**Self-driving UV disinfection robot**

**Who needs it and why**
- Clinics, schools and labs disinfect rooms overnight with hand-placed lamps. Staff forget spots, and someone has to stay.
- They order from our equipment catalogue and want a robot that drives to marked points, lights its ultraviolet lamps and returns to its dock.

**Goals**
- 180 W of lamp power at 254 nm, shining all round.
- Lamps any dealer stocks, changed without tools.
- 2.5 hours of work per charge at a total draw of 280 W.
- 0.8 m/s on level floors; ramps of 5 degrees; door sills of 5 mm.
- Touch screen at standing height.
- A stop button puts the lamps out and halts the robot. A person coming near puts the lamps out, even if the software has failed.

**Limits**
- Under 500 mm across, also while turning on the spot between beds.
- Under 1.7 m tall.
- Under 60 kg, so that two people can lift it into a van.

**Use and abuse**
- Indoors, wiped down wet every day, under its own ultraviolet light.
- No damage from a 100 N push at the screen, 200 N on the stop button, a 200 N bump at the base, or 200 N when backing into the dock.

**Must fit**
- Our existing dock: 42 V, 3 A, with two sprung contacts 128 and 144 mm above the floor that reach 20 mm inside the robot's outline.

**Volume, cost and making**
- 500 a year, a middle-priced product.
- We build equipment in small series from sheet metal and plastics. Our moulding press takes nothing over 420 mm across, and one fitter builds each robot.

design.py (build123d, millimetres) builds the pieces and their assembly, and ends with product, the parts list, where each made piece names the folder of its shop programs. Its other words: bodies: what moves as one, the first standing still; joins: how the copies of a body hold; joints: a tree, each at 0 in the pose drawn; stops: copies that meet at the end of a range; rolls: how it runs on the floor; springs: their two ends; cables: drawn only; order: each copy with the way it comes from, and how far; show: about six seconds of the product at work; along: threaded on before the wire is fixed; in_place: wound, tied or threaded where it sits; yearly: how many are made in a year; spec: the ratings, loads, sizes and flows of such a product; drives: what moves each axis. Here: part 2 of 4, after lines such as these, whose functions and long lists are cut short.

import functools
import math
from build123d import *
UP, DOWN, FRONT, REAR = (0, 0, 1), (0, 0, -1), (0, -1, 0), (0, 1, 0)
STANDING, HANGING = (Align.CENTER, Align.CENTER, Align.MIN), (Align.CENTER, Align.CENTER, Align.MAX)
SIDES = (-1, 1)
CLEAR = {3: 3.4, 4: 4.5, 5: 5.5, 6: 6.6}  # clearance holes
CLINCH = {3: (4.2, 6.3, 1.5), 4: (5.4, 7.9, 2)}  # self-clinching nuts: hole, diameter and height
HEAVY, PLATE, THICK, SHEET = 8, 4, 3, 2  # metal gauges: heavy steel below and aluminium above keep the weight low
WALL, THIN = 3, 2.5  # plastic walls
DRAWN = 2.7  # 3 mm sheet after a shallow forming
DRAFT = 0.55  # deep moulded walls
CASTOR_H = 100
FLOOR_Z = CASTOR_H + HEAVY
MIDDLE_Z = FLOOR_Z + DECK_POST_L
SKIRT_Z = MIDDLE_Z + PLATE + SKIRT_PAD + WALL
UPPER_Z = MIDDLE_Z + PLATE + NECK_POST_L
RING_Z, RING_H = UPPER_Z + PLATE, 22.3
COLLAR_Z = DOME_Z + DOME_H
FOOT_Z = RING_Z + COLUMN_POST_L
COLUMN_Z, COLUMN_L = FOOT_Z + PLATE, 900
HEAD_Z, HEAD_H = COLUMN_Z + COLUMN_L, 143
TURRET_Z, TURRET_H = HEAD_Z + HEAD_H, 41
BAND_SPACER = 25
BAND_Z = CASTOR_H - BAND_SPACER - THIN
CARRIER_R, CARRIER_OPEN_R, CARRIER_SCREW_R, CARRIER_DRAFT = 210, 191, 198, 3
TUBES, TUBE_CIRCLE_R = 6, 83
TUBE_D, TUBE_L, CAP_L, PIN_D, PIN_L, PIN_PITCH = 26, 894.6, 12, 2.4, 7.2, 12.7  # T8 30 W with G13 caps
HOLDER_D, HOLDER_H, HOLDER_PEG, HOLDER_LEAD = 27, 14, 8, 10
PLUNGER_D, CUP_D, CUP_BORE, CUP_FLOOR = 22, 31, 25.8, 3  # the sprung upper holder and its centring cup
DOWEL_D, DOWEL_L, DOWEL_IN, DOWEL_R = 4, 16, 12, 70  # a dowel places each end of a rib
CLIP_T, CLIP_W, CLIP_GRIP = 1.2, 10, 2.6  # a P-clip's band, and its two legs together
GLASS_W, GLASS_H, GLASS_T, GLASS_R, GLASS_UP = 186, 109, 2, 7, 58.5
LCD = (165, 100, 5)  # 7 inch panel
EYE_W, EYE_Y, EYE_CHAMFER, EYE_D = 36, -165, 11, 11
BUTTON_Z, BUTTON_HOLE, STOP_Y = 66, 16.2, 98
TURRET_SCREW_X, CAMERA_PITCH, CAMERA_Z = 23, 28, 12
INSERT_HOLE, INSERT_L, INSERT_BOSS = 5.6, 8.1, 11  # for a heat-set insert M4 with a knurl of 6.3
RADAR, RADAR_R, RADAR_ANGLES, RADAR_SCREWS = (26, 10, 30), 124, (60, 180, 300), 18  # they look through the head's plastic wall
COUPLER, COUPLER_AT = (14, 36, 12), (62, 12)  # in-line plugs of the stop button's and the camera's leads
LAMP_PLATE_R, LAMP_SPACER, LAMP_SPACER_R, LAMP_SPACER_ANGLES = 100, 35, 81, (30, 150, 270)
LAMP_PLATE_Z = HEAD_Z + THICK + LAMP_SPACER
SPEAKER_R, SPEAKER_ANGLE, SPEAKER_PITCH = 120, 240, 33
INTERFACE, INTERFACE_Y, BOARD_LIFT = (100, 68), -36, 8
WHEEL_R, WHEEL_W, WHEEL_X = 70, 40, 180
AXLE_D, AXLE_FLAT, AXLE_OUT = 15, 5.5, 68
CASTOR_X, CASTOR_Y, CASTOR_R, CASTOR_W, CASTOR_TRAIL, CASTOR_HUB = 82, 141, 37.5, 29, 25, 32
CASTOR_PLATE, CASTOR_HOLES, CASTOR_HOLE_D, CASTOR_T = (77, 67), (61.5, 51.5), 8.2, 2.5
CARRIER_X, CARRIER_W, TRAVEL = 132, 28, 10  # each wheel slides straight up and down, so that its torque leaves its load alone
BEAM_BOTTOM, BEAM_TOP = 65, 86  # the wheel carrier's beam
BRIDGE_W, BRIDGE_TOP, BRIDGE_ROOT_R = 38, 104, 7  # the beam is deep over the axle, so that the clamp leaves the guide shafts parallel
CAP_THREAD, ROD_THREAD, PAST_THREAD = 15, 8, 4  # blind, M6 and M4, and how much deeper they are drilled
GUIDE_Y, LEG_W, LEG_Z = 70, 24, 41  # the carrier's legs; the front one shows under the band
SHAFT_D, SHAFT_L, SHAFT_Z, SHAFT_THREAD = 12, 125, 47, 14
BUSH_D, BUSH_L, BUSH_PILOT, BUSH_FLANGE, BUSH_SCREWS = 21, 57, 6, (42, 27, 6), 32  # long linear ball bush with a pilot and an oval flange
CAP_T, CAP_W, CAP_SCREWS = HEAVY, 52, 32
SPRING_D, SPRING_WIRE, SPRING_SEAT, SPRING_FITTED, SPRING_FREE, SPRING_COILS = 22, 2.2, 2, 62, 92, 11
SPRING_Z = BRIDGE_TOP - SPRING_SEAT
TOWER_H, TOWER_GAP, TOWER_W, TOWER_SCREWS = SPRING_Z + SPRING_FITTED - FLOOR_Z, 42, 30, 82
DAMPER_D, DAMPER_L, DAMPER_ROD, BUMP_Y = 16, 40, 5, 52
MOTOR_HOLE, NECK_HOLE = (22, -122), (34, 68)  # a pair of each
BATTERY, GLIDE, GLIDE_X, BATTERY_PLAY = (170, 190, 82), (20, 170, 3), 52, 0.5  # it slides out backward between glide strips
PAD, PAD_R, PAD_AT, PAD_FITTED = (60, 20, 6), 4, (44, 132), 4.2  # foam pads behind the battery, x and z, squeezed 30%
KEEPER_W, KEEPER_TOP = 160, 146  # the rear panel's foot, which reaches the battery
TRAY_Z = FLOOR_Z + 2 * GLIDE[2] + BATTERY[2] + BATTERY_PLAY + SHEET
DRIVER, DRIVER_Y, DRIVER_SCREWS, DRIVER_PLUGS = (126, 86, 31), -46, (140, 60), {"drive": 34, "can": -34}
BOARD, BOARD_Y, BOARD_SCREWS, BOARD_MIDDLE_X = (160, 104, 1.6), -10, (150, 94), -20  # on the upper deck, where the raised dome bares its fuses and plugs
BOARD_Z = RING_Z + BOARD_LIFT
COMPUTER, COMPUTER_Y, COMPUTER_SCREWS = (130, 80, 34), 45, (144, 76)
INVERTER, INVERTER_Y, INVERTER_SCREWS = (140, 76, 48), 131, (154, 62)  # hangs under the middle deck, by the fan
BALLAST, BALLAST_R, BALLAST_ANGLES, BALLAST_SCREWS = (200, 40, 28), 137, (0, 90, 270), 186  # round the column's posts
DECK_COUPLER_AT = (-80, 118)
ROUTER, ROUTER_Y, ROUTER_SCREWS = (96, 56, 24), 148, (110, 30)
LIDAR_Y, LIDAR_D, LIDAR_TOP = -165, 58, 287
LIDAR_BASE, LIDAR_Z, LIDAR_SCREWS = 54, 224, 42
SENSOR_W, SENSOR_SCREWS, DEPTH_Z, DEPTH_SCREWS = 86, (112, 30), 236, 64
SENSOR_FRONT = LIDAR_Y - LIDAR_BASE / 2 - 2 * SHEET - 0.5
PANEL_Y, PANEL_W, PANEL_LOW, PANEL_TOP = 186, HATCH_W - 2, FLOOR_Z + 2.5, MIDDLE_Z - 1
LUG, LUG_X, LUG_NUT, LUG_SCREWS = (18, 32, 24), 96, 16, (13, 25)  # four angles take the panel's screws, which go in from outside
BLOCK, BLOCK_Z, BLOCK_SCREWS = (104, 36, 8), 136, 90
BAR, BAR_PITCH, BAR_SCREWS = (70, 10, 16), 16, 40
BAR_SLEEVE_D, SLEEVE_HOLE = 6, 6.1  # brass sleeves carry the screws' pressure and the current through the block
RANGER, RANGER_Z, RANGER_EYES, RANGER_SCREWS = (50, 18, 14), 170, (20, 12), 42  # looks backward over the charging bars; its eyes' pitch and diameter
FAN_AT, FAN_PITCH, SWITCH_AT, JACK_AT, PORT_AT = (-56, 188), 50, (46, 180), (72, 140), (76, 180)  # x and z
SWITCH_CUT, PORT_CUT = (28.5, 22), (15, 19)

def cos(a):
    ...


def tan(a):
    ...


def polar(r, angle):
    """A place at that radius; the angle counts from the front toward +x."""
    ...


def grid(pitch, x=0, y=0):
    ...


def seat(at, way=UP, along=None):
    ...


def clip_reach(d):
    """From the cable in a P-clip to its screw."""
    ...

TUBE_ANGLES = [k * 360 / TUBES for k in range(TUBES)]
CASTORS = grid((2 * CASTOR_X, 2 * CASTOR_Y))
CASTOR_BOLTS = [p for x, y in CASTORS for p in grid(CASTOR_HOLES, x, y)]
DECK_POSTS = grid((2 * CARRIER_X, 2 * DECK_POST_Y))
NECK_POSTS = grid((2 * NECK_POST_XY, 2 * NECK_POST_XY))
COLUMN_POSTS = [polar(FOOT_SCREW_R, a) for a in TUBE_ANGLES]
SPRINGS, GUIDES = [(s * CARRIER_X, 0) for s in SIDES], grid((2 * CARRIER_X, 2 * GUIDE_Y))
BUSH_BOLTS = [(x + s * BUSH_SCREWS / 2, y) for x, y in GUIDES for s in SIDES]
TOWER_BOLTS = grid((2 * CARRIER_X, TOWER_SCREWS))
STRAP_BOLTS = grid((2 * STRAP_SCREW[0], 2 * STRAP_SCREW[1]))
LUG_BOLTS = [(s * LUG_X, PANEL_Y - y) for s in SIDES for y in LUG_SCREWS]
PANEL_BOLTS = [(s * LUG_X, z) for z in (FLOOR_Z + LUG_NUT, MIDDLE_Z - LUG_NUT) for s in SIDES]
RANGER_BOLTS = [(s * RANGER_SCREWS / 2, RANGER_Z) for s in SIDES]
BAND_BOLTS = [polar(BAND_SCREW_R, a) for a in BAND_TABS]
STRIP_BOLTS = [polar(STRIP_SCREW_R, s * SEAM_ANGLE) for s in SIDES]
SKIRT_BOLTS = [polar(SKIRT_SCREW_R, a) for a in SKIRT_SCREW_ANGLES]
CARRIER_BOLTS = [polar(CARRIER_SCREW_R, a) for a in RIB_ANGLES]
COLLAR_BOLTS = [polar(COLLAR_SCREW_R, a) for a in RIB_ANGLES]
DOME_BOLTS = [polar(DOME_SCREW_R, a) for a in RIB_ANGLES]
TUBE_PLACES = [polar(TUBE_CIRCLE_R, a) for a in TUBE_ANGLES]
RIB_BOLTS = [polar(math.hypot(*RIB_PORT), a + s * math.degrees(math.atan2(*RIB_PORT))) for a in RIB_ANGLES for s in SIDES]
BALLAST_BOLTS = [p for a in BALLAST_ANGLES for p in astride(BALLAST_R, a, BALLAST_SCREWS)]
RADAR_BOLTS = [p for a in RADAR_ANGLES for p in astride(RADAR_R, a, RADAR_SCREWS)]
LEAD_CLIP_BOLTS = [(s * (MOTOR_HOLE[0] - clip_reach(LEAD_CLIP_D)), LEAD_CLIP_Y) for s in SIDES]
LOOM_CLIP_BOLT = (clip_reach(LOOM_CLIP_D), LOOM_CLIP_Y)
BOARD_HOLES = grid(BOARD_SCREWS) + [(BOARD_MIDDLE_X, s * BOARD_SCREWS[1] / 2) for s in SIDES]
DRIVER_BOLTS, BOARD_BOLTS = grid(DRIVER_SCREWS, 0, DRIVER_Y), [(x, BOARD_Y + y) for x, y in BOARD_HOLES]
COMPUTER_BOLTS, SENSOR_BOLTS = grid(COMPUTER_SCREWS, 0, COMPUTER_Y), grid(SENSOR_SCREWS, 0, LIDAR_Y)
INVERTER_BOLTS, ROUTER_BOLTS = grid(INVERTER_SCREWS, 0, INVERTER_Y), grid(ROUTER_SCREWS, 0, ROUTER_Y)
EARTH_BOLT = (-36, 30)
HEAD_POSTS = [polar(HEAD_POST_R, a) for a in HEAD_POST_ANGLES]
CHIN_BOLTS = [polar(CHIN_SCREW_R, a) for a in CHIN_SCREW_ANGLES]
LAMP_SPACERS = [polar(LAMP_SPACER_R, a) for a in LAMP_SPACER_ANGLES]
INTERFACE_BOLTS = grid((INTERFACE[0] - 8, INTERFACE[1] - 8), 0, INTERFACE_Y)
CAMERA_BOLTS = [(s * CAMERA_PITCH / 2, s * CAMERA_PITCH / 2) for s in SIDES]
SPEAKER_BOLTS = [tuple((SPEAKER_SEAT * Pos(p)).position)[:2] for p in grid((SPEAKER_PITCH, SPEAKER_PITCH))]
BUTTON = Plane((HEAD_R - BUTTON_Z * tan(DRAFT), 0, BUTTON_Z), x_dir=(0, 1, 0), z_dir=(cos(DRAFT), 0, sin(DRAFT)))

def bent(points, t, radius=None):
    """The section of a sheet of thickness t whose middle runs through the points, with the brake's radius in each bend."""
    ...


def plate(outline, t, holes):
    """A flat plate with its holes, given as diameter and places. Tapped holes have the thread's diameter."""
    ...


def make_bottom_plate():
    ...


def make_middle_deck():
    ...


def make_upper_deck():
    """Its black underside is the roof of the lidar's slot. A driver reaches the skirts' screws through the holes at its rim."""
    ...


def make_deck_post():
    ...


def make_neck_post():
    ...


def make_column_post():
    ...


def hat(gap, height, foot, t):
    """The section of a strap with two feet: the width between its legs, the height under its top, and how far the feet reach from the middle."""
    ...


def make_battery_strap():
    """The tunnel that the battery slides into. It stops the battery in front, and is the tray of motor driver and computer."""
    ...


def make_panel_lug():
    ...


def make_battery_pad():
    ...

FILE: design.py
def make_rear_panel():
    """The battery's door, with vents, main switch, adapter socket, network port, ranger and the dock's contacts. Its foot presses the battery home; four screws free both."""
    t, low, lip = SHEET, PANEL_LOW + SHEET / 2, BATTERY[1] / 2 + PAD_FITTED + SHEET / 2
    with BuildPart() as panel:
        extrude(Plane.YZ * bent([(lip, KEEPER_TOP), (lip, low), (PANEL_Y + t / 2, low), (PANEL_Y + t / 2, PANEL_TOP)], t), amount=KEEPER_W / 2, both=True)
        with BuildSketch(Plane.XZ.offset(-PANEL_Y)):
            with Locations((0, PANEL_TOP)):
                RectangleRounded(PANEL_W, PANEL_TOP - PANEL_LOW - 3 * t, 4, align=(Align.CENTER, Align.MAX))
        extrude(amount=-t)
        with BuildSketch(Plane.XZ.offset(-PANEL_Y)):
            with Locations(*PANEL_BOLTS):
                Circle(CLEAR[5] / 2)  # wide, for the play of the lugs' bends
            with Locations(*RANGER_BOLTS):
                Circle(CLEAR[3] / 2)
            with Locations(*[(s * RANGER_EYES[0] / 2, RANGER_Z) for s in SIDES]):
                Circle(RANGER_EYES[1] / 2 + 0.25)
            with Locations(FAN_AT):
                for k, length in enumerate((54, 52, 46, 34)):
                    with Locations(*{(0, s * 7.5 * k) for s in SIDES}):
                        SlotOverall(length, 4.5)
            with Locations(*grid((FAN_PITCH, FAN_PITCH), *FAN_AT)):
                Circle(CLEAR[5] / 2)
            with Locations(SWITCH_AT):
                Rectangle(*SWITCH_CUT)
            with Locations(PORT_AT):
                Rectangle(*PORT_CUT)
            with Locations(JACK_AT):
                Circle(6.1)
            with Locations((0, BLOCK_Z)):
                RectangleRounded(BAR[0], BLOCK[1] - 6, 4)
                with GridLocations(BLOCK_SCREWS, 0, 2, 1):
                    Circle(CLEAR[3] / 2)
        extrude(amount=-t, mode=Mode.SUBTRACT)
    return panel.part


def make_contact_block():
    with BuildSketch() as outline:
        RectangleRounded(*BLOCK[:2], 8)
    return plate(outline.sketch, BLOCK[2], [(SLEEVE_HOLE, grid((BAR_SCREWS, BAR_PITCH))), (3, [(s * BLOCK_SCREWS / 2, 0) for s in SIDES])])


BAR_THREAD = 10


def make_charging_bar():
    with BuildPart() as bar:
        Box(*BAR, align=STANDING)
        with GridLocations(BAR_SCREWS, 0, 2, 1):
            Cylinder(2, BAR_THREAD, align=STANDING, mode=Mode.SUBTRACT)  # M4
            Cylinder(1.65, BAR_THREAD + 1.2, align=STANDING, mode=Mode.SUBTRACT)
    return bar.part


def make_power_board():
    with BuildSketch() as outline:
        Rectangle(*BOARD[:2])
    return plate(outline.sketch, BOARD[2], [(3.2, BOARD_HOLES)])


# ---------------------------------------------------------------- suspension

def wheel_carrier_outline():
    """A beam with a bridge over the axle and a leg at each end; the origin lies on the axle."""
    low, top, foot, inner, end, seat_r = BEAM_BOTTOM - WHEEL_R, BEAM_TOP - WHEEL_R, LEG_Z - WHEEL_R, GUIDE_Y - LEG_W / 2, GUIDE_Y + LEG_W / 2, AXLE_D / 2 + 0.05
    half = [(seat_r, low), (inner, low), (inner, foot), (end, foot), (end, top), (BRIDGE_W / 2, top), (BRIDGE_W / 2, BRIDGE_TOP - WHEEL_R)]
    radii = (10, 2, 2, 2, BRIDGE_ROOT_R, 2)
    with BuildSketch() as outline:
        with BuildLine():
            FilletPolyline(*half, *[(-y, z) for y, z in half[::-1]], radius=radii + radii[::-1])
            Line((seat_r, low), (seat_r, 0))
            CenterArc((0, 0), seat_r, 0, 180)
            Line((-seat_r, 0), (-seat_r, low))
        make_face()
    return outline.sketch


def make_wheel_carrier():
    with BuildPart() as carrier:
        extrude(Plane.YZ * wheel_carrier_outline(), amount=CARRIER_W / 2, both=True)
        with Locations(*[(0, s * GUIDE_Y, SHAFT_Z - WHEEL_R) for s in SIDES]):
            Cylinder(SHAFT_D / 2, SHAFT_L, align=STANDING, mode=Mode.SUBTRACT)  # H7
            Cylinder(CLEAR[6] / 2, SHAFT_L, mode=Mode.SUBTRACT)
        chamfer(carrier.edges().filter_by(GeomType.CIRCLE).filter_by(Plane.XY).group_by(Axis.Z)[-1], 0.5)
        with Locations(*[(0, s * CAP_SCREWS / 2, BEAM_BOTTOM - WHEEL_R) for s in SIDES]):
            Cylinder(3, CAP_THREAD, align=STANDING, mode=Mode.SUBTRACT)  # M6
            Cylinder(2.5, CAP_THREAD + PAST_THREAD, align=STANDING, mode=Mode.SUBTRACT)
        with Locations((0, 0, SPRING_Z - WHEEL_R)):
            Cylinder(SPRING_D / 2 + 0.5, SPRING_SEAT, align=STANDING, mode=Mode.SUBTRACT)
            Cylinder(2, ROD_THREAD, align=HANGING, mode=Mode.SUBTRACT)  # M4, for the damper's rod
            Cylinder(1.65, ROD_THREAD + PAST_THREAD, align=HANGING, mode=Mode.SUBTRACT)
    return carrier.part


def make_axle_cap():
    """Bears on the axle's flat and stands 0.5 off the carrier, so that its screws, tightened to 4.5 N m, squeeze."""
    with BuildSketch() as outline:
        RectangleRounded(CARRIER_W, CAP_W, 4)
    return plate(outline.sketch, CAP_T, [(CLEAR[6], [(0, s * CAP_SCREWS / 2) for s in SIDES])])


def make_spring():
    with BuildPart() as spring:
        Cylinder(SPRING_D / 2, SPRING_FITTED, align=STANDING)
        Cylinder(SPRING_D / 2 - SPRING_WIRE, SPRING_FITTED, align=STANDING, mode=Mode.SUBTRACT)
    return spring.part


def make_guide_shaft():
    with BuildPart() as shaft:
        Cylinder(SHAFT_D / 2 - 0.015, SHAFT_L, align=STANDING)
        chamfer(shaft.edges().filter_by(GeomType.CIRCLE), 0.5)
        with Locations(seat((0, 0, SHAFT_L)), seat((0, 0, 0), DOWN)):
            Cylinder(3, SHAFT_THREAD, align=HANGING, mode=Mode.SUBTRACT)
    return shaft.part


def make_guide_bush():
    with BuildPart() as bush:
        with BuildSketch():
            SlotOverall(*BUSH_FLANGE[:2])
        extrude(amount=BUSH_FLANGE[2])
        with Locations((0, 0, -BUSH_PILOT)):
            Cylinder(BUSH_D / 2, BUSH_L, align=STANDING)
        Hole(SHAFT_D / 2)
        with GridLocations(BUSH_SCREWS, 0, 2, 1):
            Hole(CLEAR[4] / 2)
    return bush.part


def make_damper():
    """Hangs by its stud under the tower, and guides the spring."""
    bore = DAMPER_ROD / 2 + 0.03
    return turned((bore, -DAMPER_L), (DAMPER_D / 2 - 1, -DAMPER_L), (DAMPER_D / 2, 2 - DAMPER_L), (DAMPER_D / 2, 0), (3, 0), (3, 14), (0, 14), (0, -4), (bore, -4))


def make_damper_rod():
    with BuildPart() as rod:
        with BuildSketch():
            RegularPolygon(4, 6, major_radius=False)
        extrude(amount=3)
        Cylinder(DAMPER_ROD / 2, SPRING_FITTED - DAMPER_L / 2, align=STANDING)
        Cylinder(2, 5, align=HANGING)
    return rod.part


def make_spring_tower():
    with BuildPart() as tower:
        extrude(Plane.YZ * hat(TOWER_GAP, TOWER_H, TOWER_SCREWS / 2 + 10, PLATE), amount=TOWER_W / 2, both=True)
        Cylinder(CLEAR[6] / 2, 3 * TOWER_H, mode=Mode.SUBTRACT)
        with GridLocations(0, TOWER_SCREWS, 1, 2):
            Cylinder(CLEAR[6] / 2, 3 * PLATE, mode=Mode.SUBTRACT)
    return tower.part


# ---------------------------------------------------------------- hub motor, bought; z points outward along its axle

HUB_RIM_R, HUB_WALL, MAGNET_T, STACK, TEETH, POLES = 58, 3, 3, 18, 27, 30
HUB_BEARING, HUB_BEARING_ZS = (AXLE_D, 32, 9), (-16, 7)  # 6002-2RS
STATOR_R, YOKE_R = HUB_RIM_R - HUB_WALL - MAGNET_T - 0.5, 34
LEAD_D = 6.5


def turned(*points):
    """A round part from its half section, given as radius and height."""
    with BuildPart() as part:
        with BuildSketch(Plane.XZ):
            Polygon(*points, align=None)
        revolve()
    return part.part


def ring(bore, outside, height, z=0):
    return turned((bore / 2, z), (outside / 2, z), (outside / 2, z + height), (bore / 2, z + height))


def make_hub_axle():
    with BuildPart() as axle:
        add(turned((4, -AXLE_OUT), (AXLE_D / 2 - 0.6, -AXLE_OUT), (AXLE_D / 2, 0.6 - AXLE_OUT), (AXLE_D / 2, -7), (9.5, -7), (9.5, 7), (AXLE_D / 2, 7), (AXLE_D / 2, 16), (0, 16), (0, -2), (4, -2)))
        with Locations((0, -AXLE_FLAT, -AXLE_OUT)):
            Box(AXLE_D, 5, AXLE_OUT - WHEEL_X + CARRIER_X + CARRIER_W / 2 + 0.5, align=(Align.CENTER, Align.MAX, Align.MIN), mode=Mode.SUBTRACT)
    return axle.part


def make_hub_stator():
    with BuildPart() as stator:
        with BuildSketch():
            Circle(YOKE_R)
            with PolarLocations((YOKE_R + STATOR_R) / 2 - 1, TEETH):
                Rectangle(STATOR_R - YOKE_R, 4)
            with PolarLocations(STATOR_R - 1.2, TEETH):
                Rectangle(2, 9)
            Circle(YOKE_R - 5, mode=Mode.SUBTRACT)
        extrude(amount=STACK / 2, both=True)
        add(ring(19, 2 * YOKE_R - 9, 3, -1.5))
        add(ring(19, 25, 10, -5))
    return stator.part


def make_hub_coils():
    with BuildPart() as coils:
        with PolarLocations((YOKE_R + STATOR_R) / 2 - 0.8, TEETH):
            Box(STATOR_R - YOKE_R - 4, 7.6, STACK + 7)
        add(ring(2 * YOKE_R + 1, 2 * YOKE_R + 6, 2.5, STACK / 2 + 0.5))  # the phases' links
        with PolarLocations((YOKE_R + STATOR_R) / 2 - 0.8, TEETH):
            Box(STATOR_R - YOKE_R, 4, STACK, mode=Mode.SUBTRACT)
    return coils.part


def make_hub_encoder():
    """The board with three Hall sensors and the encoder's reading head."""
    with BuildPart() as encoder:
        add(ring(26, 2 * YOKE_R - 12, 1.6, -3.1))
        with Locations(*[(*polar(24.5, a), -3.1) for a in (-30, 0, 30, 180)]):
            Box(4, 4, 4, align=HANGING)
    return encoder.part


def make_hub_shell():
    w, r = WHEEL_W / 2, HUB_RIM_R
    return turned((0, w), (22, w), (26, w - 1.5), (r - 8, w - 1.5), (r - 5, w), (r, w), (r, 3 - w), (r - HUB_WALL, 3 - w), (r - HUB_WALL, w - 4.5), (20, w - 4.5), (20, 7), (16, 7), (16, 16), (13, 16), (13, 17.5), (0, 17.5))


def make_hub_magnets():
    with BuildPart() as magnets:
        add(ring(2 * (HUB_RIM_R - HUB_WALL - MAGNET_T), 2 * (HUB_RIM_R - HUB_WALL), STACK + 2, -STACK / 2 - 1))
        with PolarLocations(STATOR_R + 1, POLES):
            Box(4, 1, 2 * STACK, mode=Mode.SUBTRACT)
    return magnets.part


def make_hub_cover():
    w, r = WHEEL_W / 2, HUB_RIM_R
    with BuildPart() as cover:
        add(turned((12, -w), (r, -w), (r, 3 - w), (r - HUB_WALL, 3 - w), (r - HUB_WALL, 5 - w), (r - 6, 5 - w), (r - 6, 3 - w), (20, 3 - w), (20, -7), (16, -7), (16, -16), (12, -16)))
        with Locations((0, 0, -w)):
            with PolarLocations(r - 4, 6):
                Cone(2, 3, 1.2, align=HANGING)  # the heads of its screws
    return cover.part


def make_hub_seal():
    return turned((AXLE_D / 2 - 0.8, 2 - WHEEL_W / 2), (9, 0.5 - WHEEL_W / 2), (12, 0.5 - WHEEL_W / 2), (12, 3.5 - WHEEL_W / 2), (9, 3.5 - WHEEL_W / 2))


def make_hub_bearing_inner():
    return ring(HUB_BEARING[0], 20.4, HUB_BEARING[2])


def make_hub_bearing_outer():
    return turned((10.3, 0.5), (13.3, 0.5), (13.3, 0), (16, 0), (16, 9), (13.3, 9), (13.3, 8.5), (10.3, 8.5))


def make_tyre():
    w = WHEEL_W / 2
    with BuildPart() as tyre:
        with BuildSketch(Plane.XZ) as section:
            Polygon((HUB_RIM_R, -w), (WHEEL_R - 6, 0.5 - w), (WHEEL_R, 5 - w), (WHEEL_R, w - 5), (WHEEL_R - 6, w - 0.5), (HUB_RIM_R, w), align=None)
            fillet(section.vertices().sort_by(Axis.X)[2:], 4)
        revolve()
    return tyre.part


# ---------------------------------------------------------------- castor, bought; z = 0 is the top of its plate, and the wheel trails toward -y

CASTOR_AXLE, CASTOR_RACE = (0, -CASTOR_TRAIL, CASTOR_R - CASTOR_H), 9


def make_castor_plate():
    with BuildPart() as top:
        with BuildSketch():
            RectangleRounded(*CASTOR_PLATE, 6)
            with Locations(*grid(CASTOR_HOLES)):
                Circle(CASTOR_HOLE_D / 2, mode=Mode.SUBTRACT)
        extrude(amount=-CASTOR_T)
        crown = -2 * CASTOR_T - CASTOR_RACE - 0.2
        add(turned((0, -CASTOR_T), (19, -CASTOR_T), (23, -CASTOR_T - 4.3), (5, -CASTOR_T - 4.3), (5, crown), (8, crown), (6, crown - 2.4), (0, crown - 2.4)))  # upper race and king pin
    return top.part


def make_castor_fork():
    top, out = -CASTOR_T - CASTOR_RACE, CASTOR_HUB / 2 + CASTOR_T
    with BuildPart() as fork:
        extrude(Plane.XZ * bent([(s * (out - CASTOR_T / 2), z) for s, z in ((-1, -CASTOR_H), (-1, top - CASTOR_T / 2), (1, top - CASTOR_T / 2), (1, -CASTOR_H))], CASTOR_T), amount=50, both=True)
        with BuildSketch(Plane.YZ) as side:
            Polygon((-25, top), (-CASTOR_TRAIL - 13, CASTOR_AXLE[2] - 12), (-CASTOR_TRAIL + 6, CASTOR_AXLE[2] - 12), (25, top - 14), (25, top), align=None)
            fillet(side.vertices().group_by(Axis.Y)[0], 9)
        extrude(amount=50, both=True, mode=Mode.INTERSECT)
        add(turned((5.1, top), (25, top), (23, top + 4.5), (5.1, top + 4.5)))  # lower race
        Cylinder(5.1, 40, align=HANGING, mode=Mode.SUBTRACT)
        with Locations(seat(CASTOR_AXLE, (1, 0, 0))):
            Cylinder(4, 2 * out + 9)
        for s in SIDES:
            with BuildSketch(Plane(Vector(CASTOR_AXLE) + Vector(s * out, 0, 0), z_dir=(s, 0, 0))):
                RegularPolygon(6.5, 6, major_radius=False)
            extrude(amount=4)
    return fork.part


def make_castor_wheel():
    w, hub = CASTOR_W / 2, CASTOR_HUB / 2 - 0.2
    with BuildPart() as wheel:
        with BuildSketch(Plane.XZ) as section:
            half = [(4.1, hub), (9, hub), (10, w - 6), (21, w - 6), (23, w), (CASTOR_R, w)]
            Polygon(*[(r, -z) for r, z in half], *half[::-1], align=None)
            fillet(section.vertices().group_by(Axis.X)[-1], 12)
        revolve()
    return wheel.part


# ---------------------------------------------------------------- bought electrics

def make_tube():
    return turned((0, CAP_L), (TUBE_D / 2 - 1, CAP_L), (TUBE_D / 2, CAP_L + 3), (TUBE_D / 2, TUBE_L - CAP_L - 3), (TUBE_D / 2 - 1, TUBE_L - CAP_L), (0, TUBE_L - CAP_L))


def make_tube_cap():
    with BuildPart() as cap:
        Cylinder(TUBE_D / 2 - 0.3, CAP_L, align=STANDING)
        chamfer(cap.edges().sort_by(Axis.Z)[0], 1)
        with GridLocations(PIN_PITCH, 0, 2, 1):
            Cylinder(PIN_D / 2, PIN_L, align=HANGING)
    return cap.part


def holder_body():
    """The body of a round G13 holder, with one M4 insert and a peg against turning."""
    with BuildPart() as holder:
        Cylinder(HOLDER_D / 2, HOLDER_H, align=STANDING)
        chamfer(holder.edges().sort_by(Axis.Z)[-1], 1)
        with Locations((0, -HOLDER_PEG)):
            Cylinder(1.9, SHEET, align=HANGING)
        with Locations(seat((0, HOLDER_D / 2 - 1, HOLDER_LEAD), REAR)):
            Cylinder(2.6, 5)  # the leads' outlet
        with Locations(seat((0, -HOLDER_D / 2, HOLDER_LEAD), FRONT)):
            Cylinder(1.8, 4, mode=Mode.SUBTRACT)  # the contact's release
        Cylinder(2, 9, align=STANDING, mode=Mode.SUBTRACT)
    return holder.part


def make_lamp_holder():
    with BuildPart() as holder:
        add(holder_body())
        with Locations(*[(s * PIN_PITCH / 2, 0, HOLDER_H) for s in SIDES]):
            Cylinder(PIN_D / 2, PIN_L + 1, align=HANGING, mode=Mode.SUBTRACT)
    return holder.part


PLUNGER_OUT = LAMP_PLATE_Z - COLUMN_Z - TUBE_L - 2 * HOLDER_H


def make_holder_plunger():
    """Its spring takes up a tube's length, its cup centres the cap, and two cones lead the pins in. To change a tube, push it up 8, swing its foot out over the collar and draw it down."""
    floor, mouth = HOLDER_H + PLUNGER_OUT, LAMP_PLATE_Z - HEAD_Z
    with BuildPart() as plunger:
        add(turned((0, HOLDER_H), (PLUNGER_D / 2, HOLDER_H), (PLUNGER_D / 2, floor - CUP_FLOOR), (CUP_D / 2, floor - CUP_FLOOR), (CUP_D / 2, mouth), (CUP_D / 2 - 0.5, mouth),
                   (CUP_BORE / 2, mouth - 4), (CUP_BORE / 2, floor), (0, floor)))
        with Locations(*[(s * PIN_PITCH / 2, 0, floor) for s in SIDES]):
            CounterSinkHole(PIN_D / 2, PIN_D / 2 + 2, PIN_L + 1, 80)
    return plunger.part


def cased(size, screws, ear, sockets, fins=0):
    """A unit in its case: two ears with four holes at its foot, sockets with their plugs (place and size), and cooling fins."""
    with BuildPart() as unit:
        with BuildSketch():
            RectangleRounded(*size[:2], 3)
        extrude(amount=size[2])
        chamfer(unit.edges().group_by(Axis.Z)[-1], 1)
        with BuildSketch():
            RectangleRounded(screws[0] + 12, screws[1] + 14, 3)
            with Locations(*grid(screws)):
                Circle(CLEAR[4] / 2, mode=Mode.SUBTRACT)
        extrude(amount=ear)
        if fins:
            with Locations((0, 0, size[2])):
                with GridLocations(size[0] / (fins + 2), 0, fins, 1):
                    Box(size[0] / (fins + 2) - 2.5, size[1] + 1, 10, mode=Mode.SUBTRACT)
        for place, plug in sockets:
            with Locations(place):
                Box(*plug)
    return unit.part


PLUG_OUT = 10  # how far a plug stands out of its case


def make_motor_driver():
    front = [((s * MOTOR_HOLE[0], -DRIVER[1] / 2, 16), (30, 2 * PLUG_OUT, 12)) for s in SIDES]
    top = [((x, DRIVER[1] / 2 - 12, DRIVER[2] - 4), (w, 10, 12)) for x, w in zip(DRIVER_PLUGS.values(), (14, 12))]
    return cased(DRIVER, DRIVER_SCREWS, SHEET, front + top, 11)


COMPUTER_PORTS = {"power": (-1, -26), "link": (-1, -9), "camera": (-1, 8), "router": (-1, 25), "lidar": (1, -26), "depth": (1, -9), "port": (1, 8)}  # side and y


def make_computer():
    return cased(COMPUTER, COMPUTER_SCREWS, SHEET, [((s * COMPUTER[0] / 2, y, 22), (2 * PLUG_OUT - 4, 13, 11)) for s, y in COMPUTER_PORTS.values()], 13)


INVERTER_PLUG, ROUTER_PLUG, BALLAST_PLUG = (12, 26), (30, -14), 60


def make_inverter():
    return cased(INVERTER, INVERTER_SCREWS, SHEET, [((INVERTER[0] / 2, s * INVERTER_PLUG[0], INVERTER_PLUG[1]), (2 * PLUG_OUT, 20 + 4 * s, 14)) for s in SIDES], 12)


def make_router():
    with BuildPart() as router:
        add(cased(ROUTER, ROUTER_SCREWS, SHEET, [((s * ROUTER_PLUG[0], ROUTER_PLUG[1], ROUTER[2]), (14, 12, 2 * PLUG_OUT)) for s in (-1, 0, 1)]))
        with Locations(*[(s * 38, 14, ROUTER[2]) for s in SIDES]):
            Cone(5, 4, 55, align=STANDING)  # aerials
    return router.part


def make_ballast():
    with BuildPart() as ballast:
        Box(BALLAST[0] - 30, *BALLAST[1:], align=STANDING)
        fillet(ballast.edges().filter_by(Axis.X).group_by(Axis.Z)[-1], 3)
        Box(*BALLAST[:2], SHEET, align=STANDING)
        with GridLocations(BALLAST_SCREWS, 0, 2, 1):
            Hole(CLEAR[4] / 2)
        with Locations((0, 0, BALLAST[2])):
            Box(26, 12, 2 * PLUG_OUT)  # mains plug, in and on
            with GridLocations(2 * BALLAST_PLUG, 0, 2, 1):
                Box(18, 10, 2 * PLUG_OUT)  # a keyed plug for each tube
    return ballast.part


def make_radar():
    with BuildPart() as radar:
        Box(*RADAR, align=STANDING)
        chamfer(radar.edges().filter_by(Axis.Z), 1)
        with Locations((0, 0, RADAR[2])):
            Box(16, 6, 8)  # plug, in and on
        with GridLocations(RADAR_SCREWS, 0, 2, 1):
            Cylinder(1.5, 7, align=STANDING, mode=Mode.SUBTRACT)
    return radar.part


def make_ranger():
    with BuildPart() as ranger:
        Box(*RANGER, align=HANGING)
        with GridLocations(RANGER_EYES[0], 0, 2, 1):
            Cylinder(RANGER_EYES[1] / 2, SHEET + 1, align=STANDING)
        with GridLocations(RANGER_SCREWS, 0, 2, 1):
            Cylinder(1.5, 7, align=HANGING, mode=Mode.SUBTRACT)
        with Locations((0, 0, -RANGER[2])):
            Box(12, 6, 8)  # plug
    return ranger.part


def make_coupler():
    """Two latched halves on a self-adhesive foot."""
    with BuildPart() as coupler:
        Box(COUPLER[0], COUPLER[1] / 2, COUPLER[2], align=STANDING)
        with Locations((0, 0, COUPLER[2] / 2)):
            Box(COUPLER[0] - 3, COUPLER[1], COUPLER[2] - 4)
    return coupler.part


def make_glide():
    with BuildPart() as glide:
        Box(*GLIDE, align=STANDING)
        chamfer(glide.edges().filter_by(Axis.X).group_by(Axis.Z)[-1], 2)
    return glide.part


BATTERY_PLUG = (66, 62)  # x and z


def make_battery():
    with BuildPart() as battery:
        Box(*BATTERY, align=STANDING)
        fillet(battery.edges(), 4)
        with Locations((BATTERY_PLUG[0], BATTERY[1] / 2, BATTERY_PLUG[1])):
            Box(18, 2 * PLUG_OUT, 10)  # XT60 plug
        with BuildSketch(Plane.XY.offset(BATTERY_PLUG[1])):
            with Locations((0, BATTERY[1] / 2)):
                RectangleRounded(96, 60, 12)  # handle
                RectangleRounded(84, 48, 6, mode=Mode.SUBTRACT)
        extrude(amount=5, both=True)
    return battery.part


LIDAR_H = SKIRT_Z - LIDAR_Z - 1


def make_lidar():
    with BuildPart() as lidar:
        with BuildSketch():
            RectangleRounded(LIDAR_BASE, LIDAR_BASE, 5)
        extrude(amount=LIDAR_H - 4)
        add(turned((0, LIDAR_H - 4), (LIDAR_D / 2 + 1, LIDAR_H - 4), (LIDAR_D / 2 + 1, LIDAR_H + 4), (4, LIDAR_H + 4), (4, LIDAR_H + 14), (0, LIDAR_H + 14)))
        with Locations(*grid((LIDAR_SCREWS, LIDAR_SCREWS - 6))):
            Cylinder(1.5, 6, align=STANDING, mode=Mode.SUBTRACT)
        with Locations((0, LIDAR_BASE / 2, 18)):
            Box(14, 12, 8)
    return lidar.part


def make_lidar_stator():
    return ring(8, 22, 7, LIDAR_H + 5)


def make_lidar_rotor():
    return ring(22.6, 27, 8, LIDAR_H + 4.5)


def make_lidar_head():
    low, top = LIDAR_H + 4.15, LIDAR_TOP - LIDAR_Z
    with BuildPart() as head:
        add(turned((13.5, low), (LIDAR_D / 2, low), (LIDAR_D / 2 - 1, top - 2), (LIDAR_D / 2 - 3, top), (0, top), (0, LIDAR_H + 14.2), (13.5, LIDAR_H + 14.2)))
        with Locations(*[seat((s * 8, -LIDAR_D / 2, top - 9), FRONT) for s in SIDES]):
            Cylinder(5, 8, mode=Mode.SUBTRACT)  # laser and receiver
    return head.part


def make_depth_camera():
    with BuildPart() as camera:
        Box(DEPTH_SCREWS + 8, 14, SHEET, align=STANDING)
        Box(DEPTH_SCREWS - 8, 14, 9, align=STANDING)
        with GridLocations(21, 0, 3, 1):
            Cylinder(4, 10.5, align=STANDING)
        with GridLocations(DEPTH_SCREWS, 0, 2, 1):
            Cylinder(CLEAR[3] / 2, 10, mode=Mode.SUBTRACT)
    return camera.part


def make_ceiling_camera():
    with BuildPart() as camera:
        Box(CAMERA_PITCH + 4, CAMERA_PITCH + 4, 1.6, align=STANDING)
        Box(16, 16, 10, align=STANDING)
        Cylinder(7, TURRET_H - GLASS_T - CAMERA_Z - 1, align=STANDING)
        Box(9, 5, 4, align=HANGING)
        with Locations(*CAMERA_BOLTS):
            Cylinder(1.2, 5, mode=Mode.SUBTRACT)
    return camera.part


def make_display_glass():
    with BuildPart() as glass:
        with BuildSketch():
            RectangleRounded(GLASS_W, GLASS_H, GLASS_R)
        extrude(amount=GLASS_T)
    return glass.part


def make_display_panel():
    with BuildPart() as panel:
        Box(*LCD, align=HANGING)
        with Locations((0, 0, -LCD[2])):
            Box(60, 36, 4, align=HANGING)  # touch controller and socket
    return panel.part


INTERFACE_PLUGS = {"display": (0, -26), "eye": (-22, -26), "microphone": (15, -26), "usb": (30, -26), "start": (42, -8), "speaker": (-42, 8), "power": (-18, 24), "net": (14, 24)}


def make_interface_board():
    with BuildPart() as board:
        Box(*INTERFACE, BOARD[2], align=STANDING)
        with GridLocations(INTERFACE[0] - 8, INTERFACE[1] - 8, 2, 2):
            Hole(1.6)
        Box(24, 24, 8, align=STANDING)  # processor under its heat sink
        with GridLocations(48, 0, 2, 1):
            Box(10, 14, 3, align=STANDING)
        with Locations(*INTERFACE_PLUGS.values()):
            Box(12, 8, 10, align=STANDING)
    return board.part


def make_person_sensor():
    with BuildPart() as sensor:
        Sphere(EYE_D / 2, arc_size1=0, align=None)
        add(turned((0, 0), (0, -THIN - 9), (4, -THIN - 9), (4, -THIN - 1), (EYE_D / 2 + 0.9, -THIN - 1), (EYE_D / 2 + 0.9, -THIN), (EYE_D / 2, -THIN), (EYE_D / 2, 0)))
    return sensor.part


def make_usb_socket():
    with BuildPart() as socket:
        with BuildSketch():
            RectangleRounded(8.4, 3.6, 1.1)
        extrude(amount=-7.5)
        with Locations((0, 0, -7.5)):
            Box(7, 2, 5, align=STANDING, mode=Mode.SUBTRACT)
        Box(10, 5, 1.6, align=STANDING)
    return socket.part


def make_microphone():
    return turned((0, -5.5), (1.15, -5.5), (1.15, -1.5), (2, -1.5), (2, 1.6), (0, 1.6))


def make_speaker():
    with BuildPart() as speaker:
        with BuildSketch():
            RectangleRounded(40, 40, 3.5)
            with Locations(*grid((SPEAKER_PITCH, SPEAKER_PITCH))):
                Circle(1.6, mode=Mode.SUBTRACT)
        extrude(amount=SHEET)
        add(turned((0, SHEET), (18, SHEET), (15, 9), (15, 18), (0, 18)))
        Cone(16, 5, 6, align=STANDING, mode=Mode.SUBTRACT)
    return speaker.part


def make_led_strip():
    r = lambda z: CARRIER_R + z * tan(CARRIER_DRAFT)
    with BuildPart() as strip:
        with BuildSketch(Plane.XZ.rotated((0, 0, -2))):
            Polygon((r(7), 7), (r(7) + 0.6, 7), (r(17) + 0.6, 17), (r(17), 17), align=None)
        revolve(revolution_arc=359)
        with Locations((0, 0, 12)):
            with PolarLocations(r(12) + 1.2, 36, 5):
                Box(1.8, 5, 5)
    return strip.part


def make_fan():
    with BuildPart() as frame:
        with BuildSketch():
            RectangleRounded(60, 60, 4)
            Circle(28.5, mode=Mode.SUBTRACT)
            with Locations(*grid((FAN_PITCH, FAN_PITCH))):
                Circle(2.15, mode=Mode.SUBTRACT)
        extrude(amount=15)
        Cylinder(14.5, 2.4, align=STANDING)
        with PolarLocations(21.5, 3):
            Box(16, 3.8, 2.4, align=STANDING)
    return frame.part


def make_fan_rotor():
    with BuildPart() as rotor:
        with Locations((0, 0, 8.5)):
            Cylinder(14.5, 12)
            with PolarLocations(20, 7):
                Box(13.5, 14, 1, rotation=(40, 0, 0))
    return rotor.part


def make_main_switch():
    with BuildPart() as switch:
        Box(31, 25, 2.2, align=STANDING)
        Box(SWITCH_CUT[0] - 0.3, SWITCH_CUT[1] - 0.3, 17, align=HANGING)
        with BuildSketch(Plane.XZ):
            Polygon((-12, 2), (12, 2), (12, 6), (0, 2.8), (-12, 2.8), align=None)  # rocker
            Polygon((-14, -SHEET - 0.05), (-14.9, -SHEET - 0.05), (-14, -11), (14, -11), (14.9, -SHEET - 0.05), align=None)  # snap wedges
        extrude(amount=9, both=True)
        with Locations(*[(x, y, -17) for x, y in grid((10, 11), 5)]):
            Box(0.8, 6.3, 9, align=HANGING)
    return switch.part


def make_network_port():
    with BuildPart() as port:
        Box(PORT_CUT[0] + 3, PORT_CUT[1] + 3, 1.5, align=STANDING)
        Box(PORT_CUT[0] - 0.3, PORT_CUT[1] - 0.3, 22, align=HANGING)
        with BuildSketch(Plane.YZ):
            Polygon((-10.1, -SHEET - 0.05), (-9.2, -10), (9.2, -10), (10.1, -SHEET - 0.05), align=None)  # snap wedges
        extrude(amount=4, both=True)
        Box(11.8, 9, 28, mode=Mode.SUBTRACT)
    return port.part

def make_adapter_socket():
    with BuildPart() as socket:
        add(turned((1.2, 1), (1.2, -8), (3.15, -8), (3.15, 2), (6.9, 2), (6.9, 0), (6, 0), (6, -14), (0, -14), (0, 1)))
        with Locations(*[(0, s * 3, -14) for s in SIDES]):
            Box(2.2, 0.4, 4.5, align=HANGING)
    return socket.part


STOP_HEAD_R, STOP_RISE, STOP_TRAVEL, START_TRAVEL = 12, 17, 4, 2


def make_stop_body():
    with BuildPart() as body:
        add(turned((6.7, 4), (10, 4), (10, 0), (8, 0), (8, -12), (7.5, -12), (7.5, -28), (0, -28), (0, -1.2), (6.7, -1.2)))
        with Locations(*[(x, y, -28) for x, y in grid((8, 8))]):
            Box(2.8, 0.5, 6, align=HANGING)
    return body.part


def make_stop_head():
    with BuildPart() as head:
        add(turned((0, STOP_TRAVEL - 1.2), (6.6, STOP_TRAVEL - 1.2), (6.6, 8.5), (STOP_HEAD_R - 1.5, 8.5), (STOP_HEAD_R, 11), (STOP_HEAD_R, STOP_RISE), (0, STOP_RISE)))
        fillet(head.edges().group_by(Axis.Z)[-1], 2.5)
    return head.part


def make_start_body():
    with BuildPart() as body:
        add(turned((6.1, 2), (8.2, 2), (9, 1.2), (9, 0), (8, 0), (8, -15), (7, -15), (7, -26), (0, -26), (0, -2.5), (6.1, -2.5)))
        with Locations(*[(x, y, -26) for x, y in grid((7, 7))]):
            Box(0.5, 2.8, 7, align=HANGING)
    return body.part


def make_start_cap():
    return turned((0, START_TRAVEL - 2.5), (6, START_TRAVEL - 2.5), (6, 2), (5.7, 2.3), (0, 2.3))


# ---------------------------------------------------------------- standard parts

def hexagon(flats, height, bore):
    with BuildPart() as nut:
        with BuildSketch():
            RegularPolygon(flats / 2, 6, major_radius=False)
            Circle(bore / 2, mode=Mode.SUBTRACT)
        extrude(amount=height)
    return nut.part


def standoff(length, stud):
    """A male-female hexagon standoff, M4."""
    with BuildPart() as spacer:
        with BuildSketch():
            RegularPolygon(3.5, 6, major_radius=False)
        extrude(amount=length)
        Cylinder(2, stud, align=HANGING)
        with Locations((0, 0, length)):
            Cylinder(2, 9, align=HANGING, mode=Mode.SUBTRACT)
    return spacer.part


def clinch_nut(size):
    """Its body stands on the sheet, and its shank goes 0.9 into the hole."""
    hole, d, height = CLINCH[size]
    return turned((size / 2, -0.9), (hole / 2, -0.9), (hole / 2, 0), (d / 2, 0), (d / 2, height), (size / 2, height))


def flange_nut():
    """DIN 6923 M6, serrated. It runs down freely, so the damper needs no holding, and locks at 4 N m; its teeth are left out."""
    size, flats, high, flange, edge, cone = 6, 10, 6, 14.2, 1.1, 2
    with BuildPart() as nut:
        add(hexagon(flats, high, size))
        add(turned((size / 2, 0), (flange / 2, 0), (flange / 2, edge), (0.47 * flats, cone), (size / 2, cone)))
    return nut.part


def lock_nut():
    """ISO 10511 M3."""
    size, flats, low, high = 3, 5.5, 2.4, 4
    with BuildPart() as nut:
        add(hexagon(flats, low, size))
        add(turned((size / 2, low), (0.47 * flats, low), (0.4 * flats, high), (size / 2, high)))
    return nut.part


def p_clip(d):
    """Drawn closed; the cable runs along y above the origin, and the screw stands toward +x."""
    t, end = CLIP_T, clip_reach(d) + 5
    r, bend, upper = (d + t) / 2, 1 + t / 2, CLIP_GRIP - t / 2
    fall = math.degrees(math.asin((r + t / 2 - upper - bend) / (r + bend)))
    knee = (r + bend) * cos(fall)
    with BuildPart() as clip:
        with BuildLine(Plane.XZ) as path:
            Line((end, t / 2), (0, t / 2))
            CenterArc((0, r + t / 2), r, -90, -270 - fall)
            CenterArc((knee, upper + bend), bend, 180 - fall, 90 + fall)
            Line((knee, upper), (end, upper))
        with BuildSketch(Plane((end, 0, t / 2), x_dir=REAR, z_dir=(-1, 0, 0))):
            Rectangle(CLIP_W, t)
        sweep(path=path.line)
        with Locations((clip_reach(d), 0)):
            Cylinder(2.2, 10, mode=Mode.SUBTRACT)
        fillet(clip.edges().filter_by(Axis.Z).group_by(Axis.X)[-1], 4)
    return clip.part


def grommet(hole, t, sleeve=2):
    """For a sheet that lies from z = 0 down to -t."""
    r, lip = hole / 2, 2 if hole < 30 else 3
    bore = r - 2 if hole < 30 else r - 4
    top = [(bore, sleeve), (bore + 2, sleeve), (bore + 3, 2)] if sleeve > 2 else [(bore, 2)]
    return turned(*top, (r + lip, 2), (r + lip, 0), (r, 0), (r, -t), (r + 1.2, -t), (r + 1.2, -t - 0.8), (r - 0.5, -t - 2.5), (bore, -t - 2.5))


BARB_L = 14


def make_drain_barb():
    with BuildPart() as barb:
        with BuildSketch():
            RegularPolygon(4, 6, major_radius=False)
        extrude(amount=-4)
        add(turned((0, 3.5), (2.5, 3.5), (2.5, -4), (2.1, -4), (2.1, 4 - BARB_L), (2.6, 4 - BARB_L), (1.9, -BARB_L), (0, -BARB_L)))
        Hole(1.5)
    return barb.part


def make_dowel():
    with BuildPart() as dowel:
        Cylinder(DOWEL_D / 2, DOWEL_L, align=STANDING)
        chamfer(dowel.edges().filter_by(GeomType.CIRCLE), 0.4)
    return dowel.part


def make_insert():
    """As it sits in its hole; its knurl, which melts into the wall, is left out."""
    return turned((2, 0), (INSERT_HOLE / 2, 0), (INSERT_HOLE / 2 - INSERT_L * tan(DRAFT), INSERT_L), (2, INSERT_L))


TERMINAL_T = 0.8


def make_ring_terminal():
    with BuildPart() as terminal:
        with BuildSketch():
            Circle(4)
            Rectangle(8, 4, align=(Align.MIN, Align.CENTER))
            Circle(2.15, mode=Mode.SUBTRACT)
        extrude(amount=TERMINAL_T)
        with Locations(seat((12, 0, 2.4), (1, 0, 0))):
            Cylinder(2.3, 9)
    return terminal.part


POST_SCREW = "ISO7380-2 M6x16"


@functools.cache
def screw(name):
    """A button head (ISO 7380; with a flange, ISO 7380-2), socket cap (ISO 4762) or pan-head tapping screw, by its standard name."""
    kind, size = name.replace("-2", "").split()
    d, length = map(float, size.lstrip("M").split("x"))
    head, high, key = {"ISO7380": {3: (5.7, 1.65, 2), 4: (7.6, 2.2, 2.5), 5: (9.5, 2.75, 3), 6: (10.5, 3.3, 4), 8: (14, 4.4, 5)}, "ISO4762": {6: (10, 6, 5)}, "TAPPING": {2.2: (4.2, 1.8, 1.5), 2.9: (5.5, 2.4, 2), 4.8: (9.1, 4, 3)}}[kind][d]
    crown = {"ISO7380": [(head / 2, 0.15 * high), (0.45 * head, 0.4 * high), (0.22 * head + 0.3, high)], "ISO4762": [(head / 2, 0.9 * high), (0.45 * head, high)], "TAPPING": [(head / 2, 0.55 * high), (0.33 * head, high)]}[kind]
    tip = [(0.1 * d, -length), (d / 2, 0.8 * d - length)] if kind == "TAPPING" else [(0.4 * d, -length), (d / 2, 0.1 * d - length)]
    with BuildPart() as part:
        add(turned((0, -length), *tip, (d / 2, 0), (head / 2, 0), *crown, (0, high)))
        if name == POST_SCREW:
            Cylinder(6.8, 1.2, align=STANDING)
        with BuildSketch(Plane.XY.offset(high)):
            if kind == "TAPPING":
                Rectangle(1.3 * key, 0.3 * key)
                Rectangle(0.3 * key, 1.3 * key)
            else:
                RegularPolygon(key / 2, 6, major_radius=False)
        extrude(amount=-0.55 * high, mode=Mode.SUBTRACT)
    return part.part


# ---------------------------------------------------------------- where the copies stand

def facing(places, z, way=UP):
    return [seat((x, y, z), way, (1, 0, 0)) for x, y in places]


def round_column(z, angles, r=0):
    return [Pos(0, 0, z) * Rot(0, 0, a) * Pos(0, -r, 0) for a in angles]


def on_panel(places, y, way=FRONT):
    return [seat((x, y, z), way, (1, 0, 0)) for x, z in places]


HEAD, FLIP = Pos(0, 0, HEAD_Z), Rot(0, 180, 0)
HUBS = [seat((s * WHEEL_X, 0, WHEEL_R), (s, 0, 0), (0, s, 0)) for s in SIDES]
CAP_Z, TOWER_Z, SHAFT_TOP, BUFFER_T, WASHER_T = WHEEL_R - AXLE_FLAT - CAP_T, FLOOR_Z + TOWER_H, SHAFT_Z + SHAFT_L, 3, 1.6
BALLASTS, RADARS = round_column(RING_Z, BALLAST_ANGLES, BALLAST_R), round_column(HEAD_Z + THICK, RADAR_ANGLES, RADAR_R)
DECK_COUPLER, STOP_COUPLER, HEAD_COUPLER = Pos(*DECK_COUPLER_AT, RING_Z), *(Pos(s * COUPLER_AT[0], COUPLER_AT[1], LAMP_PLATE_Z + SHEET) for s in SIDES)
LUGS = [Pos(s * LUG_X, PANEL_Y, z) * Rot(0, turn, 0) for z, turn in ((FLOOR_Z, 0), (MIDDLE_Z, 180)) for s in SIDES]
BATTERY_Z, GLIDES = FLOOR_Z + GLIDE[2], [(s * GLIDE_X, 0) for s in SIDES]
TUBE_SEATS = round_column(COLUMN_Z + HOLDER_H, TUBE_ANGLES, TUBE_CIRCLE_R)
TOP_HOLDERS = [p * FLIP for p in round_column(LAMP_PLATE_Z, TUBE_ANGLES, TUBE_CIRCLE_R)]
PANEL_OUT = PANEL_Y + SHEET
BAR_ZS = [BLOCK_Z + s * BAR_PITCH / 2 for s in SIDES]
STOP, START = Pos(0, STOP_Y, TURRET_Z), HEAD * Location(BUTTON)
INTERFACE_Z = LAMP_PLATE_Z + BOARD_LIFT
LEAD_CLIPS = [seat((x, y, CASTOR_H - BAND_SPACER), DOWN, (-s, 0, 0)) for s, (x, y) in zip(SIDES, LEAD_CLIP_BOLTS)]
LOOM_POST = Pos(*LOOM_CLIP_BOLT, LAMP_PLATE_Z + SHEET)
LOOM_CLIP = LOOM_POST * Pos(0, 0, LAMP_SPACER)
DEPTH_BOLTS = [(s * DEPTH_SCREWS / 2, DEPTH_Z) for s in SIDES]
EARTH_Z = FOOT_Z - 0.5  # under a serrated washer

# Screws into the metal of running gear, chassis and column go in with medium thread locker; those that touch ABS go in dry.
SCREWS = {
    "Castor screw": ("ISO7380 M8x12", facing(CASTOR_BOLTS, CASTOR_H - CASTOR_T, DOWN)),
    "Deck screw": (POST_SCREW, facing(DECK_POSTS, CASTOR_H, DOWN) + facing(DECK_POSTS, MIDDLE_Z + PLATE)),
    "Neck screw": (POST_SCREW, facing(NECK_POSTS, MIDDLE_Z, DOWN) + facing(NECK_POSTS, RING_Z)),
    "Column screw": (POST_SCREW, facing(COLUMN_POSTS, UPPER_Z, DOWN) + facing(COLUMN_POSTS, COLUMN_Z)),
    "Bush screw": ("ISO7380 M4x12", facing(BUSH_BOLTS, FLOOR_Z + BUSH_FLANGE[2])),
    "Tower screw": ("ISO7380 M6x12", facing(TOWER_BOLTS, FLOOR_Z + PLATE)),
    "Axle screw": ("ISO4762 M6x20", facing(grid((2 * CARRIER_X, CAP_SCREWS)), CAP_Z, DOWN)),
    "Shaft screw": ("ISO7380 M6x16", facing(GUIDES, LEG_Z, DOWN)),
    "Buffer screw": ("ISO7380 M6x12", facing(GUIDES, SHAFT_TOP + WASHER_T)),
    "Clip screw": ("ISO7380 M4x8", [p * Pos(0, 0, CLIP_GRIP) for p in (*LEAD_CLIPS, LOOM_CLIP)]),
    "Strap screw": ("ISO7380 M4x8", facing(STRAP_BOLTS, FLOOR_Z + SHEET)),
    "Lug screw": ("ISO7380 M4x6", facing(LUG_BOLTS, FLOOR_Z + SHEET) + facing(LUG_BOLTS, MIDDLE_Z - SHEET, DOWN)),
    "Driver screw": ("ISO7380 M4x6", facing(DRIVER_BOLTS, TRAY_Z + SHEET)),
    "Board screw": ("ISO7380 M3x6", facing(BOARD_BOLTS, BOARD_Z + BOARD[2]) + facing(INTERFACE_BOLTS, INTERFACE_Z + BOARD[2])),
    "Panel screw": ("ISO7380 M4x8", on_panel(PANEL_BOLTS, PANEL_OUT, REAR)),
    "Ranger screw": ("ISO7380 M3x6", on_panel(RANGER_BOLTS, PANEL_OUT, REAR)),
    "Fan screw": ("TAPPING 4.8x13", on_panel(grid((FAN_PITCH, FAN_PITCH), *FAN_AT), PANEL_OUT, REAR)),
    "Block screw": ("ISO7380 M3x8", on_panel([(s * BLOCK_SCREWS / 2, BLOCK_Z) for s in SIDES], PANEL_Y)),
    "Bar screw": ("ISO7380 M4x16", on_panel([(-BAR_SCREWS / 2, z) for z in BAR_ZS], PANEL_OUT - TERMINAL_T) + on_panel([(BAR_SCREWS / 2, z) for z in BAR_ZS], PANEL_OUT)),
    "Computer screw": ("ISO7380 M4x6", facing(COMPUTER_BOLTS, TRAY_Z + SHEET)),
    "Bracket screw": ("ISO7380 M4x6", facing(SENSOR_BOLTS, MIDDLE_Z - SHEET, DOWN)),
    "Lidar screw": ("ISO7380 M3x6", facing(grid((LIDAR_SCREWS, LIDAR_SCREWS - 6), 0, LIDAR_Y), LIDAR_Z - SHEET, DOWN)),
    "Depth screw": ("ISO7380 M3x6", on_panel(DEPTH_BOLTS, SENSOR_FRONT - SHEET)),
    "Strip screw": ("ISO7380 M4x8", facing(STRIP_BOLTS, FLOOR_Z + WALL)),
    "Skirt screw": ("ISO7380 M4x12", facing(SKIRT_BOLTS, SKIRT_Z + DRAWN)),
    "Band screw": ("ISO7380 M4x10", facing(BAND_BOLTS, BAND_Z, DOWN)),
    "Carrier screw": ("ISO7380 M3x6", facing(CARRIER_BOLTS, RING_Z + DRAWN)),
    "Inverter screw": ("ISO7380 M4x6", facing(INVERTER_BOLTS, MIDDLE_Z - SHEET, DOWN)),
    "Router screw": ("ISO7380 M4x6", facing(ROUTER_BOLTS, RING_Z + SHEET)),
    "Collar screw": ("TAPPING 2.9x13", facing(COLLAR_BOLTS, COLLAR_Z - WALL, DOWN)),
    "Dome screw": ("ISO7380 M3x6", facing(DOME_BOLTS, COLUMN_Z + THIN)),
    "Rib screw": ("ISO7380 M5x16", facing(RIB_BOLTS, FOOT_Z, DOWN) + facing(RIB_BOLTS, HEAD_Z + THICK)),
    "Radar screw": ("ISO7380 M3x8", facing(RADAR_BOLTS, HEAD_Z, DOWN)),
    "Ballast screw": ("ISO7380 M4x6", facing(BALLAST_BOLTS, RING_Z + SHEET)),
    "Foot holder screw": ("ISO7380 M4x10", facing(TUBE_PLACES, FOOT_Z, DOWN)),
    "Top holder screw": ("ISO7380 M4x8", facing(TUBE_PLACES, LAMP_PLATE_Z + SHEET)),
    "Earth screw": ("ISO7380 M4x6", facing([EARTH_BOLT], EARTH_Z - TERMINAL_T, DOWN)),
    "Lamp plate screw": ("ISO7380 M4x8", facing(LAMP_SPACERS, LAMP_PLATE_Z + SHEET)),
    "Speaker screw": ("ISO7380 M3x10", facing(SPEAKER_BOLTS, HEAD_Z, DOWN)),
    "Chin screw": ("TAPPING 2.9x13", facing(CHIN_BOLTS, HEAD_Z, DOWN)),
    "Head screw": ("ISO7380 M4x10", facing(HEAD_POSTS, HEAD_Z, DOWN)),
    "Turret screw": ("TAPPING 2.9x13", facing([(s * TURRET_SCREW_X, 0) for s in SIDES], TURRET_Z - WALL, DOWN)),
    "Camera screw": ("TAPPING 2.2x6.5", facing(CAMERA_BOLTS, TURRET_Z + CAMERA_Z + BOARD[2])),
}


def each(piece, places):
    return [place * piece for place in places]


def fitted(name):
    return each(screw(SCREWS[name][0]), SCREWS[name][1])


if __name__ == "__main__":
    assembly = Compound(children=[
        Pos(0, 0, CASTOR_H) * make_bottom_plate(),  # Bottom plate-1
        Pos(0, 0, MIDDLE_Z) * make_middle_deck(),  # Middle deck-1
        Pos(0, 0, UPPER_Z) * make_upper_deck(),  # Upper deck-1
        *each(make_deck_post(), facing(DECK_POSTS, FLOOR_Z)),  # Deck post
        *each(make_neck_post(), facing(NECK_POSTS, MIDDLE_Z + PLATE)),  # Neck post
        *each(make_column_post(), facing(COLUMN_POSTS, RING_Z)),  # Column post
        *each(make_castor_plate(), facing(CASTORS, CASTOR_H)),  # Castor plate
        *each(make_castor_fork(), facing(CASTORS, CASTOR_H)),  # Castor fork
        *each(make_castor_wheel(), [seat((x, y - CASTOR_TRAIL, CASTOR_R), (1, 0, 0)) for x, y in CASTORS]),  # Castor wheel
        *each(make_wheel_carrier(), facing(SPRINGS, WHEEL_R)),  # Wheel carrier
        *each(make_guide_shaft(), facing(GUIDES, SHAFT_Z)),  # Guide shaft
        *each(make_guide_bush(), facing(GUIDES, FLOOR_Z)),  # Guide bush
        *each(make_axle_cap(), facing(SPRINGS, CAP_Z)),  # Axle cap
        *each(make_spring(), facing(SPRINGS, SPRING_Z)),  # Spring
        *each(make_damper(), facing(SPRINGS, TOWER_Z)),  # Damper
        *each(make_damper_rod(), facing(SPRINGS, SPRING_Z)),  # Damper rod
        *each(flange_nut(), facing(SPRINGS, TOWER_Z + PLATE)),  # Damper nut
        *each(make_spring_tower(), facing(SPRINGS, FLOOR_Z)),  # Spring tower
        *each(ring(SHAFT_D + 1, 20, BUFFER_T), facing(GUIDES, SHAFT_TOP, DOWN)),  # Drop buffer
        *each(ring(6.4, 20, WASHER_T), facing(GUIDES, SHAFT_TOP)),  # Buffer washer
        *each(turned((0, 0), (6, 0), (5.05, -4), (0, -4)), facing(grid((2 * CARRIER_X, 2 * BUMP_Y)), CASTOR_H)),  # Bump stop
        *each(make_hub_axle(), HUBS),  # Hub axle
        *each(make_hub_stator(), HUBS),  # Hub stator
        *each(make_hub_coils(), HUBS),  # Hub coils
        *each(make_hub_encoder(), HUBS),  # Hub encoder
        *each(make_hub_bearing_inner(), [p * Pos(0, 0, z) for p in HUBS for z in HUB_BEARING_ZS]),  # Hub inner ring
        *each(make_hub_bearing_outer(), [p * Pos(0, 0, z) for p in HUBS for z in HUB_BEARING_ZS]),  # Hub outer ring
        *each(make_hub_shell(), HUBS),  # Hub shell
        *each(make_hub_magnets(), HUBS),  # Hub magnets
        *each(make_hub_cover(), HUBS),  # Hub cover
        *each(make_hub_seal(), HUBS),  # Hub seal
        *each(make_tyre(), HUBS),  # Tyre
        *each(make_glide(), facing(GLIDES, FLOOR_Z) + facing(GLIDES, TRAY_Z - SHEET, DOWN)),  # Battery glide
        *each(make_battery_pad(), on_panel([(s * PAD_AT[0], PAD_AT[1]) for s in SIDES], BATTERY[1] / 2 + PAD_FITTED)),  # Battery pad
        Pos(0, 0, BATTERY_Z) * make_battery(),  # Battery-1
        Pos(0, 0, FLOOR_Z) * make_battery_strap(),  # Battery strap-1
        *each(make_panel_lug(), LUGS),  # Panel lug
        *each(clinch_nut(4), [*facing(DRIVER_BOLTS + COMPUTER_BOLTS, TRAY_Z - SHEET, DOWN), *on_panel(PANEL_BOLTS, PANEL_Y - SHEET), *facing(LAMP_SPACERS, HEAD_Z, DOWN), *facing([LOOM_CLIP_BOLT], LAMP_PLATE_Z, DOWN)]),  # Clinch nut
        *each(clinch_nut(3), on_panel(DEPTH_BOLTS, SENSOR_FRONT + SHEET, REAR)),  # Small clinch nut
        Pos(0, DRIVER_Y, TRAY_Z) * make_motor_driver(),  # Motor driver-1
        Pos(0, BOARD_Y, BOARD_Z) * make_power_board(),  # Power board-1
        *each(ring(3, CLINCH[3][0], PLATE + BOARD_LIFT), facing(BOARD_BOLTS, UPPER_Z)),  # Deck standoff
        *each(ring(3, CLINCH[3][0], BOARD_LIFT), facing(INTERFACE_BOLTS, LAMP_PLATE_Z)),  # Board standoff
        Pos(0, 0, 0) * make_rear_panel(),  # Rear panel-1
        *each(make_contact_block(), on_panel([(0, BLOCK_Z)], PANEL_OUT, REAR)),  # Contact block
        *each(make_charging_bar(), on_panel([(0, z) for z in BAR_ZS], PANEL_OUT + BLOCK[2], REAR)),  # Charging bar
